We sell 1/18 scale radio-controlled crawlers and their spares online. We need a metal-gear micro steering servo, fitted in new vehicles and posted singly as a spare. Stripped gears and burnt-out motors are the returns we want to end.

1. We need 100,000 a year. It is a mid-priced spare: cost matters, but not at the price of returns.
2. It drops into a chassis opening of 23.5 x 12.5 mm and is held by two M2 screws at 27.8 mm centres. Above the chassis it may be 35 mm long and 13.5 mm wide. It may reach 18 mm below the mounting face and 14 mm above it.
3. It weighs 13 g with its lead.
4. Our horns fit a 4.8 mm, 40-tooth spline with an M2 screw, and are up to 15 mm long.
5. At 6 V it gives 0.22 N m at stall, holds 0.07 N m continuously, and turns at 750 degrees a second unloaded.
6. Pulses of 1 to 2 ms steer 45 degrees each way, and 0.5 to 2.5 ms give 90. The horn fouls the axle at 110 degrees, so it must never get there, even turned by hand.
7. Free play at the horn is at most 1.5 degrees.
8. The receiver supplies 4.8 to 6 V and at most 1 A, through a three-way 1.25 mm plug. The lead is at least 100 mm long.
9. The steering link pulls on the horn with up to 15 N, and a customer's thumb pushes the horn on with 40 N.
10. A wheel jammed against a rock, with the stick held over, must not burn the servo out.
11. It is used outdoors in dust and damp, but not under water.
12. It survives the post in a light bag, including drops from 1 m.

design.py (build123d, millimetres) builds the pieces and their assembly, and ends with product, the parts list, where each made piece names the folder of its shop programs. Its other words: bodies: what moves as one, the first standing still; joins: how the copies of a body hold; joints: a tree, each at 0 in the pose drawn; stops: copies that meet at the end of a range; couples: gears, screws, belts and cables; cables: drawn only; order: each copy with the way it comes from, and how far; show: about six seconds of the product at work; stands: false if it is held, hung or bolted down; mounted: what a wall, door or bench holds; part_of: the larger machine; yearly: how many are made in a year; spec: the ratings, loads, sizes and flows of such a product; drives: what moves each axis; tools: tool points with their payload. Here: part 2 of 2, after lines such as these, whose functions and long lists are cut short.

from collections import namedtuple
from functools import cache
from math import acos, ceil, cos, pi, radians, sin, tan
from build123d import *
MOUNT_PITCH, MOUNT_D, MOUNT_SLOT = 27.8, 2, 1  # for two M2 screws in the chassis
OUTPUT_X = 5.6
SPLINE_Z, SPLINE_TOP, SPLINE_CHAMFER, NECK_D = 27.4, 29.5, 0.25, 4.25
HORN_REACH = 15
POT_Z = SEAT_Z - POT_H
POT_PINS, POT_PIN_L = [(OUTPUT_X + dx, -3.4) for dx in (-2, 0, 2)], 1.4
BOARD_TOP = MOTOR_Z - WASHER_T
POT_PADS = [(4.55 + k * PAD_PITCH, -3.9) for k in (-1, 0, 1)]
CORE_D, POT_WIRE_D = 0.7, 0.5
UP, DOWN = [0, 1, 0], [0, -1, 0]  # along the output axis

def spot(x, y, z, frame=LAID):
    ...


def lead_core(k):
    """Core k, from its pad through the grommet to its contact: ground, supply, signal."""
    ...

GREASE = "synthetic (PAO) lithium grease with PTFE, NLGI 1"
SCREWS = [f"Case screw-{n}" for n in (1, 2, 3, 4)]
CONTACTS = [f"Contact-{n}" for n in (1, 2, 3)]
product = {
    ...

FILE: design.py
    # On 6 V the motor (6.4 ohms, with 0.3 in bridge and lead) stalls at 0.9 A and 1.35 mN m, and runs free at 32600 rpm.
    # The 261:1 train gives 75% freshly greased; the peak counts on 63%, for old grease.
    "drives": [{"joint": "output", "by": ["Motor-1", "Motor shaft-1"], "rated": 0.07, "peak": 0.22, "speed": 750, "brake": False}],
    "tools": [{"on": "Output shaft-1", "at": spot(OUTPUT_X + HORN_REACH, 0, SPLINE_TOP), "payload_kg": 0.45}],
    # Supply rail: 4.8 to 6 V, 0.95 A at most, from the receiver through the plug (1 A a contact) and the lead's middle core to J1.
    # Logic rail: 3.3 V, 3 mA, from regulator U2 to controller U1 and the potentiometer.
    # Motor: H-bridge Q1 to Q4 (2.9 A), its two tags soldered into the board at M1. Drivers Q5 and Q6 lock each high side out while its low side
    #   is on, and U1 coasts for 5 microseconds between states. It brakes on the low sides, without current in the lead, and stops before it reverses.
    # Current limit: U1 reads the bridge's current over 0.02 ohm in its ground line and ends each pulse at 0.95 A; a cold winding would draw 1.01 A.
    #   A current-sense amplifier raises the 19 mV at the limit 50 times, to 0.95 V, as 1 A is only 1 mV more; a larger resistor would eat torque.
    # Potentiometer: three wires to J2; its wiper goes to the controller's converter. The centre is trimmed and stored at the final test.
    # Command: pulses on the lead's third core, through R1 to the controller; 1 to 2 ms give 45 degrees each way, 0.5 to 2.5 ms give 90.
    # Stall time-out: once the output has stood off its target for 2 s, U1 cuts the duty to 35% (0.3 A, 0.6 W, the rated torque) until it is free.
    # No holding brake and no stop button. The controller's program is left out here
    "cables": [
        *({"d": CORE_D, "finish": "black rubber", "through": lead_core(k)} for k in range(3)),
        *({"d": POT_WIRE_D, "finish": f"{colour} rubber", "through": [["case", spot(*tag, POT_Z - POT_PIN_L), DOWN], ["case", spot(*pad, BOARD_TOP), DOWN]]}
          for tag, pad, colour in zip(POT_PINS, POT_PADS, ("red", "white", "black"))),
    ],
    "order": [
        {"put": ["Middle case-1"]},
        {"put": ["Bush-1", "Gear pin-1"], "from": UP, "travel": 8},
        {"group": "motor", "steps": [{"put": ["Motor-1", "Motor shaft-1"]}, {"put": ["Motor pinion-1"], "from": UP, "travel": 5}]},
        {"put": ["@motor"], "from": DOWN, "travel": 15},
        # Both axles stand on the deck before any gear comes, and the gears are stacked and greased on them in view
        {"put": ["Sensor shaft-1"], "from": UP, "travel": 10, "grease": GREASE},
        *(step for n in ("First", "Second", "Third") for step in (
            {"group": f"{n} gear", "steps": [{"put": [f"{n} wheel-1"]}, {"put": [f"{n} pinion-1"], "from": UP, "travel": 4}]},
            {"put": [f"@{n} gear"], "from": UP, "travel": 12, "grease": GREASE})),
        {"group": "output gear", "steps": [{"put": ["Output shaft-1"]},
                                           {"put": ["Bearing inner ring-1", "Bearing outer ring-1"], "from": DOWN, "travel": 8},
                                           {"put": ["Output wheel-1"], "from": DOWN, "travel": 6}]},
        # An anvil under the sensor shaft holds its lower flat in line and takes the press; the potentiometer isn't in yet
        {"put": ["@output gear"], "from": UP, "travel": 8, "grease": GREASE},
        {"put": ["Top cover-1"], "from": UP, "travel": 15},
        # The output is held at its centre and the rotor comes set to mid-track; the potentiometer centres itself on the shaft before the glue sets
        {"put": ["Potentiometer-1", "Potentiometer rotor-1"], "from": DOWN, "travel": 15},
        {"put": ["Insulating washer-1"], "from": DOWN, "travel": 5},
        {"put": ["Grommet-1"], "from": DOWN, "travel": 8},
        {"put": ["Control board-1"], "from": DOWN, "travel": 5},
        {"put": ["Plug-1", *CONTACTS], "from": [0, 0, 1], "travel": 10},
        {"group": "base", "steps": [{"put": ["Bottom cover-1"]}, {"put": ["Foam pad-1"], "from": UP, "travel": 10}]},
        {"put": ["@base"], "from": DOWN, "travel": 10},
        {"put": SCREWS, "from": DOWN, "travel": 20},
    ],
    "show": [{"move": {"output": angle}, "seconds": seconds} for angle, seconds in ((45, 0.7), (-45, 1), (90, 1.4), (-90, 1.8), (0, 1.1))],
    "spec": {
        "grams": 13,  # with the lead, whose wires aren't pieces
        "volts": 6,
        "watts": 5.4,
        "mates": [["Output shaft-1", "M2"], ["Top cover-1", f"holes {MOUNT_PITCH}"]],
        # Stall torque, the link's pull at stall, and a thumb that pushes the horn on
        "loads": [{"joint": "output", "newton_metres": 0.22},
                  {"on": "Output shaft-1", "newtons": 15, "way": [1, 0, 0], "at": spot(OUTPUT_X, 0, SPLINE_TOP - 1)},
                  {"on": "Output shaft-1", "newtons": 40, "way": DOWN, "at": spot(OUTPUT_X, 0, SPLINE_TOP)}],
    },
}
